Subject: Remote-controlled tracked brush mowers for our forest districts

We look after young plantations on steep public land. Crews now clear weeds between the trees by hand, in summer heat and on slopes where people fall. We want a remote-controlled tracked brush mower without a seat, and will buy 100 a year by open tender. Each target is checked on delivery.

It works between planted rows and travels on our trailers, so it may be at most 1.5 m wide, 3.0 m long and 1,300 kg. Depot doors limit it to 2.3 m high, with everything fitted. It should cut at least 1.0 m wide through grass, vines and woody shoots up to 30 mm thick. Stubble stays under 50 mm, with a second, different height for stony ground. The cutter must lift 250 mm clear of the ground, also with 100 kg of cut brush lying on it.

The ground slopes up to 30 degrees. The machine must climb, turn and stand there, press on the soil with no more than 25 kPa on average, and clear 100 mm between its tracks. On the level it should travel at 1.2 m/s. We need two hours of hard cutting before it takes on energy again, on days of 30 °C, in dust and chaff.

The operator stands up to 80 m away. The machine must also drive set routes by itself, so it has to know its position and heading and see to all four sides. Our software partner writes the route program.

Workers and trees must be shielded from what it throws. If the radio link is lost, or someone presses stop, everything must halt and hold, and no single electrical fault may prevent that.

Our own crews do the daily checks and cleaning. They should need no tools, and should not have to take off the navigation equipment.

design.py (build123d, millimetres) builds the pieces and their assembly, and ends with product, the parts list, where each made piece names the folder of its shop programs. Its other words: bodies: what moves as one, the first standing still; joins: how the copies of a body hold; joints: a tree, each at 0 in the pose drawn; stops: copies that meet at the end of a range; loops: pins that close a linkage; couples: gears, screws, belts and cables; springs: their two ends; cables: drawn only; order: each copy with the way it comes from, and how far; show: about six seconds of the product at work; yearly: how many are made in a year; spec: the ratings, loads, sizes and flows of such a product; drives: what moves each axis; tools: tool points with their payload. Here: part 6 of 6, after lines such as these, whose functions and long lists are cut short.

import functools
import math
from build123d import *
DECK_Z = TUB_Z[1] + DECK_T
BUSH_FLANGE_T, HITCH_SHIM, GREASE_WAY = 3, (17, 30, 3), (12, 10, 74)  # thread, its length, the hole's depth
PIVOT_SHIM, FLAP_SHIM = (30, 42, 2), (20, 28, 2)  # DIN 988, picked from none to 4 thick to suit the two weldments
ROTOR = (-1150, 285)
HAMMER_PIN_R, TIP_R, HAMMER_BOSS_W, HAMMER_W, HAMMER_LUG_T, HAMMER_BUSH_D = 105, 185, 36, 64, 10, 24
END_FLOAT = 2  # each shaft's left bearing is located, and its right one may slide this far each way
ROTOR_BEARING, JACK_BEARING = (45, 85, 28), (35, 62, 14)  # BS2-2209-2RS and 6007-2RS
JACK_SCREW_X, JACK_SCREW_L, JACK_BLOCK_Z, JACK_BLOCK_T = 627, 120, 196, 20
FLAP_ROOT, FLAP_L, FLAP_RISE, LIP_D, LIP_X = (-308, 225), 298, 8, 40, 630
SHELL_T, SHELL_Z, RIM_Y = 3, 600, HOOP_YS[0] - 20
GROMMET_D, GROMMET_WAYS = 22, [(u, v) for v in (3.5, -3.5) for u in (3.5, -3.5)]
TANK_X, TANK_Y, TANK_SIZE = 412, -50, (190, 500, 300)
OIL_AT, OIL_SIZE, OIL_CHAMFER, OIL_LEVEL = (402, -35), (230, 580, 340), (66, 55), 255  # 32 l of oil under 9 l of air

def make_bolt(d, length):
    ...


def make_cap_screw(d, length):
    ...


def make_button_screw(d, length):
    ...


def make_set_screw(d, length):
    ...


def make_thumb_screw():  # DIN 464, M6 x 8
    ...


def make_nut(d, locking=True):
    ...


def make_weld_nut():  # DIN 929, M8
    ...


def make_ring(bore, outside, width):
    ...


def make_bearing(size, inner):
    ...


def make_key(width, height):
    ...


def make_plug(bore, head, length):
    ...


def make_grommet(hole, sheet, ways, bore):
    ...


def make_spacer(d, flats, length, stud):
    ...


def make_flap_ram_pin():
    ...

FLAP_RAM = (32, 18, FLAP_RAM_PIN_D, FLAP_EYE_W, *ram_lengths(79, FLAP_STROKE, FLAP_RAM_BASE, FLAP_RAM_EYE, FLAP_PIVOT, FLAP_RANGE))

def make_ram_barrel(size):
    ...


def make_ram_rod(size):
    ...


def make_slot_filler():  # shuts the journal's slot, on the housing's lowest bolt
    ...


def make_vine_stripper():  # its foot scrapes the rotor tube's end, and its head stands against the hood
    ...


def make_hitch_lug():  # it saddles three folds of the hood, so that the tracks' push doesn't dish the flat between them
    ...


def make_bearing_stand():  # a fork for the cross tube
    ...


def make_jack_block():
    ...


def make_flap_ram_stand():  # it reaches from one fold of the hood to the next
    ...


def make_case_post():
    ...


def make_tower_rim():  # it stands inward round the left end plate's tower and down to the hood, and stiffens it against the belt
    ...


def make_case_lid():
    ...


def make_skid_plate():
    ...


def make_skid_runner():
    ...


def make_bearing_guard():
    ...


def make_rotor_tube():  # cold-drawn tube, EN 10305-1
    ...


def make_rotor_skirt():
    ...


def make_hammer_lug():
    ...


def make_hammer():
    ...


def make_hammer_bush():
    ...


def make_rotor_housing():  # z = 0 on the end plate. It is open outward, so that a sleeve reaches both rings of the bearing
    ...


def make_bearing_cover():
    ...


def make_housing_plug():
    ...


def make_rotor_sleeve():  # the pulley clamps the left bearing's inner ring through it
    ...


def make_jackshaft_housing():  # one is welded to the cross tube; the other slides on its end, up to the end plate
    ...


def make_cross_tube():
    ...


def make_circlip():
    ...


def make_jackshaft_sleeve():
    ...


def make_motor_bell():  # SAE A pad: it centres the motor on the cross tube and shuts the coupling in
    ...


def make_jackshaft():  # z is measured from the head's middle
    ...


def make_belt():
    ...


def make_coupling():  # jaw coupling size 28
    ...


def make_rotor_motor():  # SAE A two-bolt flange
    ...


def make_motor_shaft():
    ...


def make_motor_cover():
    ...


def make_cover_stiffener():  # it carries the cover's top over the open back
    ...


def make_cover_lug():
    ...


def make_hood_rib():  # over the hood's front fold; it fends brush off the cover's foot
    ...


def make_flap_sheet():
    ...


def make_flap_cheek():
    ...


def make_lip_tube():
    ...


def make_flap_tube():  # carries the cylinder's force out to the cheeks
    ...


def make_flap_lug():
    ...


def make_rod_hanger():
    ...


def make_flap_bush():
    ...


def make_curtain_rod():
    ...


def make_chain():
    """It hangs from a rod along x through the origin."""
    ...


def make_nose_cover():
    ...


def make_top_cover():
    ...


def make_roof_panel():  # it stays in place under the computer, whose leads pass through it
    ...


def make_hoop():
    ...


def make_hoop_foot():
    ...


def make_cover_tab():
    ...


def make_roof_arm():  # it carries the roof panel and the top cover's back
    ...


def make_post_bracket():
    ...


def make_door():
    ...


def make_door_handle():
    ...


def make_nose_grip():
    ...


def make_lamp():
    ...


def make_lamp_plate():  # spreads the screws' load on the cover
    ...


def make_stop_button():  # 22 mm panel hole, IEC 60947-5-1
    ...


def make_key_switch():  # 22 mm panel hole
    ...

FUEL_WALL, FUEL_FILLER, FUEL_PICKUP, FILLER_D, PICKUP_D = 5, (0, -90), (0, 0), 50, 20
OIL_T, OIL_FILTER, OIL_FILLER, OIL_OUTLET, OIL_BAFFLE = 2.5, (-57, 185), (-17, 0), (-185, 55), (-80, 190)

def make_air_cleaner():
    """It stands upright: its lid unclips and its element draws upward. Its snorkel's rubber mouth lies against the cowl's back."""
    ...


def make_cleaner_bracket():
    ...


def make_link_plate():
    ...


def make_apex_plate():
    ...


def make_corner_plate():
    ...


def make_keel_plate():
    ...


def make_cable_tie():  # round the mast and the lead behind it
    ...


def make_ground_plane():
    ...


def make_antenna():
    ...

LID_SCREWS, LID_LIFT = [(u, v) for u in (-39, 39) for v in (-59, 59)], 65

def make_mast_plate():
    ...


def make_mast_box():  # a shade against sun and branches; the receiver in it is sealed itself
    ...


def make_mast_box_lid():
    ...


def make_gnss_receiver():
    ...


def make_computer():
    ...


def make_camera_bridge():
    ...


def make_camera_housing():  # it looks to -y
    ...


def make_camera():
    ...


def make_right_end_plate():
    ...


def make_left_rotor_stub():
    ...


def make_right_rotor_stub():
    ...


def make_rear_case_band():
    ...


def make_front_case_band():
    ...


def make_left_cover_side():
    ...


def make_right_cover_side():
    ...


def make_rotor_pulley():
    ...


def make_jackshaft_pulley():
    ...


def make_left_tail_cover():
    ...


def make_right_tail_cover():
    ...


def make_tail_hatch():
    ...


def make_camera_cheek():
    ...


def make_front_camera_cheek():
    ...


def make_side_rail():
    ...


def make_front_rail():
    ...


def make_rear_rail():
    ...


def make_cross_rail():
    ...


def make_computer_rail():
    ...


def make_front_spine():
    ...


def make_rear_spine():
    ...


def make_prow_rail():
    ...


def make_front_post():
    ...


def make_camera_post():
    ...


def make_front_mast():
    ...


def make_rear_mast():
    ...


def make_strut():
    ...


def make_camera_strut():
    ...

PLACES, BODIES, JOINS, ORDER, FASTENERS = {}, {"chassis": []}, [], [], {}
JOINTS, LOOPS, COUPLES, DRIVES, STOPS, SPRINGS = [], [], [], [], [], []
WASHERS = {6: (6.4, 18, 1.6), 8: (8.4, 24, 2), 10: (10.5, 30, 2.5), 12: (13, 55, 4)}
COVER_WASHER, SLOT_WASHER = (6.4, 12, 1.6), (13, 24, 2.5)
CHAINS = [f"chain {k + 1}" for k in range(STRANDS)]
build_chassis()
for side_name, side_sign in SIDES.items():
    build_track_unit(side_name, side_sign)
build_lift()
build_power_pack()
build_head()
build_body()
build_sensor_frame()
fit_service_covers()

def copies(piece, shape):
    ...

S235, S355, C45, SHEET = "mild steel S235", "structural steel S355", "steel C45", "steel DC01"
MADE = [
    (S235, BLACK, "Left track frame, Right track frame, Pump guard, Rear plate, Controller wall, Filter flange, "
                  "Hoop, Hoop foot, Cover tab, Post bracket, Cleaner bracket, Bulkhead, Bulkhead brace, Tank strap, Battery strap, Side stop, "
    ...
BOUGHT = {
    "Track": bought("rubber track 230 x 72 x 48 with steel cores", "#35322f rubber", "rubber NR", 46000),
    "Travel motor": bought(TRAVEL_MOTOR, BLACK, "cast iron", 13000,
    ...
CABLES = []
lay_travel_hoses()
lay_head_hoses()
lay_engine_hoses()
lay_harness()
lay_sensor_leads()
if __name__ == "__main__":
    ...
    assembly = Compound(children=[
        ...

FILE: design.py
        *copies("Hitch lug", make_hitch_lug()),  # Hitch lug
        *copies("Case post", make_case_post()),  # Case post
        *copies("Tower rim", make_tower_rim()),  # Tower rim
        *copies("Right end plate", make_right_end_plate()),  # Right end plate
        *copies("Weld nut M8", make_weld_nut()),  # Weld nut M8
        *copies("Bearing stand", make_bearing_stand()),  # Bearing stand
        *copies("Jack block", make_jack_block()),  # Jack block
        *copies("Flap ram stand", make_flap_ram_stand()),  # Flap ram stand
        *copies("Rotor tube", make_rotor_tube()),  # Rotor tube
        *copies("Left rotor stub", make_left_rotor_stub()),  # Left rotor stub
        *copies("Right rotor stub", make_right_rotor_stub()),  # Right rotor stub
        *copies("Rotor skirt", make_rotor_skirt()),  # Rotor skirt
        *copies("Hammer lug", make_hammer_lug()),  # Hammer lug
        *copies("Hammer", make_hammer()),  # Hammer
        *copies("Hammer bush", make_hammer_bush()),  # Hammer bush
        *copies("Rotor housing", make_rotor_housing()),  # Rotor housing
        *copies("Bearing cover", make_bearing_cover()),  # Bearing cover
        *copies("Slot filler", make_slot_filler()),  # Slot filler
        *copies("Vine stripper", make_vine_stripper()),  # Vine stripper
        *copies("Rotor sleeve", make_rotor_sleeve()),  # Rotor sleeve
        *copies("Locating ring", make_ring(76, ROTOR_BEARING[1], 2 * END_FLOAT)),  # Locating ring
        *copies("Rotor bearing inner ring", make_bearing(ROTOR_BEARING, inner=True)),  # Rotor bearing inner ring
        *copies("Rotor bearing outer ring", make_bearing(ROTOR_BEARING, inner=False)),  # Rotor bearing outer ring
        *copies("Housing plug", make_housing_plug()),  # Housing plug
        *copies("Jackshaft housing", make_jackshaft_housing()),  # Jackshaft housing
        *copies("Jackshaft bearing inner ring", make_bearing(JACK_BEARING, inner=True)),  # Jackshaft bearing inner ring
        *copies("Jackshaft bearing outer ring", make_bearing(JACK_BEARING, inner=False)),  # Jackshaft bearing outer ring
        *copies("Cross tube", make_cross_tube()),  # Cross tube
        *copies("Motor bell", make_motor_bell()),  # Motor bell
        *copies("Jackshaft sleeve", make_jackshaft_sleeve()),  # Jackshaft sleeve
        *copies("Circlip", make_circlip()),  # Circlip
        *copies("Jackshaft", make_jackshaft()),  # Jackshaft
        *copies("Key 8x7", make_key(8, 7)),  # Key 8x7
        *copies("Coupling", make_coupling()),  # Coupling
        *copies("Rotor motor", make_rotor_motor()),  # Rotor motor
        *copies("Rotor motor shaft", make_motor_shaft()),  # Rotor motor shaft
        *copies("Key 12x8", make_key(12, 8)),  # Key 12x8
        *copies("Rotor pulley", make_rotor_pulley()),  # Rotor pulley
        *copies("Jackshaft pulley", make_jackshaft_pulley()),  # Jackshaft pulley
        *copies("Belt", make_belt()),  # Belt
        *copies("Skid plate", make_skid_plate()),  # Skid plate
        *copies("Skid runner", make_skid_runner()),  # Skid runner
        *copies("Bearing guard", make_bearing_guard()),  # Bearing guard
        *copies("Case lid", make_case_lid()),  # Case lid
        *copies("Rear case band", make_rear_case_band()),  # Rear case band
        *copies("Front case band", make_front_case_band()),  # Front case band
        *copies("Flap sheet", make_flap_sheet()),  # Flap sheet
        *copies("Lip tube", make_lip_tube()),  # Lip tube
        *copies("Flap tube", make_flap_tube()),  # Flap tube
        *copies("Rod hanger", make_rod_hanger()),  # Rod hanger
        *copies("Flap lug", make_flap_lug()),  # Flap lug
        *copies("Flap cheek", make_flap_cheek()),  # Flap cheek
        *copies("Tube plug", make_plug(LIP_D - 5.2, LIP_D, 16)),  # Tube plug
        *copies("Flap bush", make_flap_bush()),  # Flap bush
        *copies("Flap shim", make_ring(*FLAP_SHIM)),  # Flap shim
        *copies("Flap cylinder", make_ram_barrel(FLAP_RAM)),  # Flap cylinder
        *copies("Flap cylinder rod", make_ram_rod(FLAP_RAM)),  # Flap cylinder rod
        *copies("Flap ram pin", make_flap_ram_pin()),  # Flap ram pin
        *copies("Curtain rod", make_curtain_rod()),  # Curtain rod
        *copies("Chain", make_chain()),  # Chain
        *copies("Motor cover", make_motor_cover()),  # Motor cover
        *copies("Cover stiffener", make_cover_stiffener()),  # Cover stiffener
        *copies("Cover lug", make_cover_lug()),  # Cover lug
        *copies("Hood rib", make_hood_rib()),  # Hood rib
        *copies("Left cover side", make_left_cover_side()),  # Left cover side
        *copies("Right cover side", make_right_cover_side()),  # Right cover side
        *copies("Hoop", make_hoop()),  # Hoop
        *copies("Hoop foot", make_hoop_foot()),  # Hoop foot
        *copies("Cover tab", make_cover_tab()),  # Cover tab
        *copies("Post bracket", make_post_bracket()),  # Post bracket
        *copies("Cleaner bracket", make_cleaner_bracket()),  # Cleaner bracket
        *copies("Air cleaner", make_air_cleaner()),  # Air cleaner
        *copies("Front post", make_front_post()),  # Front post
        *copies("Nose cover", make_nose_cover()),  # Nose cover
        *copies("Lamp", make_lamp()),  # Lamp
        *copies("Lamp plate", make_lamp_plate()),  # Lamp plate
        *copies("Left tail cover", make_left_tail_cover()),  # Left tail cover
        *copies("Right tail cover", make_right_tail_cover()),  # Right tail cover
        *copies("Tail hatch", make_tail_hatch()),  # Tail hatch
        *copies("Stop button", make_stop_button()),  # Stop button
        *copies("Key switch", make_key_switch()),  # Key switch
        *copies("Stop button nut", make_ring(22, 30, 6)),  # Stop button nut
        *copies("Top cover", make_top_cover()),  # Top cover
        *copies("Roof panel", make_roof_panel()),  # Roof panel
        *copies("Roof arm", make_roof_arm()),  # Roof arm
        *copies("Cover grommet", make_grommet(GROMMET_D, SHELL_T, GROMMET_WAYS, 5)),  # Cover grommet
        *copies("Door", make_door()),  # Door
        *copies("Door handle", make_door_handle()),  # Door handle
        *copies("Nose grip", make_nose_grip()),  # Nose grip
        *copies("Thumb screw", make_thumb_screw()),  # Thumb screw
        *copies("Rear rail", make_rear_rail()),  # Rear rail
        *copies("Rear spine", make_rear_spine()),  # Rear spine
        *copies("Cross rail", make_cross_rail()),  # Cross rail
        *copies("Side rail", make_side_rail()),  # Side rail
        *copies("Computer rail", make_computer_rail()),  # Computer rail
        *copies("Corner plate", make_corner_plate()),  # Corner plate
        *copies("Camera post", make_camera_post()),  # Camera post
        *copies("Front rail", make_front_rail()),  # Front rail
        *copies("Keel plate", make_keel_plate()),  # Keel plate
        *copies("Front spine", make_front_spine()),  # Front spine
        *copies("Front mast", make_front_mast()),  # Front mast
        *copies("Camera strut", make_camera_strut()),  # Camera strut
        *copies("Link plate", make_link_plate()),  # Link plate
        *copies("Strut", make_strut()),  # Strut
        *copies("Apex plate", make_apex_plate()),  # Apex plate
        *copies("Ground plane", make_ground_plane()),  # Ground plane
        *copies("Antenna", make_antenna()),  # Antenna
        *copies("Cable tie", make_cable_tie()),  # Cable tie
        *copies("Rear mast", make_rear_mast()),  # Rear mast
        *copies("Prow rail", make_prow_rail()),  # Prow rail
        *copies("Computer", make_computer()),  # Computer
        *copies("Mast plate", make_mast_plate()),  # Mast plate
        *copies("Mast box", make_mast_box()),  # Mast box
        *copies("Lid spacer", make_spacer(4, 7, LID_LIFT, 8)),  # Lid spacer
        *copies("GNSS receiver", make_gnss_receiver()),  # GNSS receiver
        *copies("Mast box lid", make_mast_box_lid()),  # Mast box lid
        *copies("Camera bridge", make_camera_bridge()),  # Camera bridge
        *copies("Front camera cheek", make_front_camera_cheek()),  # Front camera cheek
        *copies("Camera housing", make_camera_housing()),  # Camera housing
        *copies("Camera", make_camera()),  # Camera
        *copies("Camera cheek", make_camera_cheek()),  # Camera cheek
        *copies("Bolt M10x20", make_bolt(10, 20)),  # Bolt M10x20
        *copies("Bolt M10x25", make_bolt(10, 25)),  # Bolt M10x25
        *copies("Bolt M10x30", make_bolt(10, 30)),  # Bolt M10x30
        *copies("Bolt M10x35", make_bolt(10, 35)),  # Bolt M10x35
        *copies("Bolt M12x25", make_bolt(12, 25)),  # Bolt M12x25
        *copies("Bolt M12x30", make_bolt(12, 30)),  # Bolt M12x30
        *copies("Bolt M12x35", make_bolt(12, 35)),  # Bolt M12x35
        *copies("Bolt M12x45", make_bolt(12, 45)),  # Bolt M12x45
        *copies("Bolt M12x50", make_bolt(12, 50)),  # Bolt M12x50
        *copies("Bolt M12x120", make_bolt(12, JACK_SCREW_L)),  # Bolt M12x120
        *copies("Bolt M16x60", make_bolt(16, 60)),  # Bolt M16x60
        *copies("Bolt M16x80", make_bolt(16, 80)),  # Bolt M16x80
        *copies("Bolt M6x12", make_bolt(6, 12)),  # Bolt M6x12
        *copies("Bolt M8x16", make_bolt(8, 16)),  # Bolt M8x16
        *copies("Bolt M8x20", make_bolt(8, 20)),  # Bolt M8x20
        *copies("Bolt M8x25", make_bolt(8, 25)),  # Bolt M8x25
        *copies("Button screw M4x10", make_button_screw(4, 10)),  # Button screw M4x10
        *copies("Button screw M4x6", make_button_screw(4, 6)),  # Button screw M4x6
        *copies("Button screw M5x10", make_button_screw(5, 10)),  # Button screw M5x10
        *copies("Button screw M6x12", make_button_screw(6, 12)),  # Button screw M6x12
        *copies("Button screw M6x16", make_button_screw(6, 16)),  # Button screw M6x16
        *copies("Button screw M8x10", make_button_screw(8, 10)),  # Button screw M8x10
        *copies("Button screw M8x25", make_button_screw(8, 25)),  # Button screw M8x25
        *copies("Button screw M8x30", make_button_screw(8, 30)),  # Button screw M8x30
        *copies("Button screw M8x40", make_button_screw(8, 40)),  # Button screw M8x40
        *copies("Button screw M8x45", make_button_screw(8, 45)),  # Button screw M8x45
        *copies("Button screw M8x50", make_button_screw(8, 50)),  # Button screw M8x50
        *copies("Button screw M8x55", make_button_screw(8, 55)),  # Button screw M8x55
        *copies("Button screw M8x65", make_button_screw(8, 65)),  # Button screw M8x65
        *copies("Cap screw M3x8", make_cap_screw(3, 8)),  # Cap screw M3x8
        *copies("Cap screw M3x10", make_cap_screw(3, 10)),  # Cap screw M3x10
        *copies("Cap screw M4x10", make_cap_screw(4, 10)),  # Cap screw M4x10
        *copies("Cap screw M4x20", make_cap_screw(4, 20)),  # Cap screw M4x20
        *copies("Cap screw M5x30", make_cap_screw(5, 30)),  # Cap screw M5x30
        *copies("Cap screw M8x50", make_cap_screw(8, 50)),  # Cap screw M8x50
        *copies("Large washer M10", make_ring(*WASHERS[10])),  # Large washer M10
        *copies("Large washer M12", make_ring(*WASHERS[12])),  # Large washer M12
        *copies("Large washer M6", make_ring(*WASHERS[6])),  # Large washer M6
        *copies("Large washer M8", make_ring(*WASHERS[8])),  # Large washer M8
        *copies("Lock nut M10", make_nut(10)),  # Lock nut M10
        *copies("Lock nut M12", make_nut(12)),  # Lock nut M12
        *copies("Lock nut M16", make_nut(16)),  # Lock nut M16
        *copies("Lock nut M20", make_nut(20)),  # Lock nut M20
        *copies("Lock nut M8", make_nut(8)),  # Lock nut M8
        *copies("Nut M12", make_nut(12, locking=False)),  # Nut M12
        *copies("Set screw M6x12", make_set_screw(6, 12)),  # Set screw M6x12
        *copies("Washer M16", make_ring(*HITCH_SHIM)),  # Washer M16
        *copies("Washer M12", make_ring(*SLOT_WASHER)),  # Washer M12
        *copies("Washer M6", make_ring(*COVER_WASHER)),  # Washer M6
    ])

product = {
    "name": "Tracked forestry flail mower",
    "yearly": 100,
    "pieces": {
        **{name: {"folder": name.lower().replace(" ", "_"), "material": material, "finish": finish} for material, finish, names in MADE
           for name in names.split(", ")},
        **BOUGHT,
        **{name: {"bought": standard, **({} if standard.startswith("ISO") else {"material": S235, "finish": "zinc steel"})}
           for name, standard in FASTENERS.items()},
    },
    "bodies": BODIES,
    "joins": JOINS,
    "joints": JOINTS,
    "stops": STOPS,
    "springs": SPRINGS,
    "loops": LOOPS,
    "couples": COUPLES,
    "drives": DRIVES,
    "tools": [{"on": "Hood-1", "at": [0, ROTOR[0], ROTOR[1] - TIP_R], "payload_kg": 100}],
    "cables": CABLES,
    "order": ORDER,
    "show": [
        {"move": {"lift": 18, "flap": 30, **dict.fromkeys(CHAINS, -12)}, "seconds": 1.2},
        {"move": {"lift": -3, "flap": 0, "jackshaft": 600, **dict.fromkeys(CHAINS, -3)}, "seconds": 1.3},
        {"move": {"left sprocket": 360, "right sprocket": 360, "jackshaft": 2700}, "seconds": 2.5, "steady": True},
        {"move": {"left sprocket": 480, "right sprocket": 240, "lift": 10, "jackshaft": 3300, **dict.fromkeys(CHAINS, 10)}, "seconds": 1.2},
    ],
    "spec": {
        "grams": 1000000,
        "volts": 12,
        "loads": [{"joint": drive["joint"], "newton_metres": drive["peak"]}
                  for drive in DRIVES if drive["joint"] in ("left sprocket", "right sprocket", "jackshaft")],
        # Through the two vented tanks: return filter to strainer, and filler neck to pick-up. Hoses and bought units carry the rest.
        "flows": [
            {"of": "hydraulic oil", "bar": 0.03, "bore": 38, "open": {},
             "in": [OIL_AT[0] + OIL_FILTER[0], OIL_AT[1] + OIL_FILTER[1], DECK_Z + 120],
             "out": [OIL_AT[0], OIL_AT[1] + OIL_OUTLET[0], DECK_Z + OIL_OUTLET[1] + 45]},
            {"of": "diesel", "bar": 0.03, "bore": 6, "open": {}, "in": [-TANK_X, TANK_Y + FUEL_FILLER[1], DECK_Z + TANK_SIZE[2] - 35],
             "out": [-TANK_X, TANK_Y + FUEL_PICKUP[1], DECK_Z + 10]},
        ],
    },
}
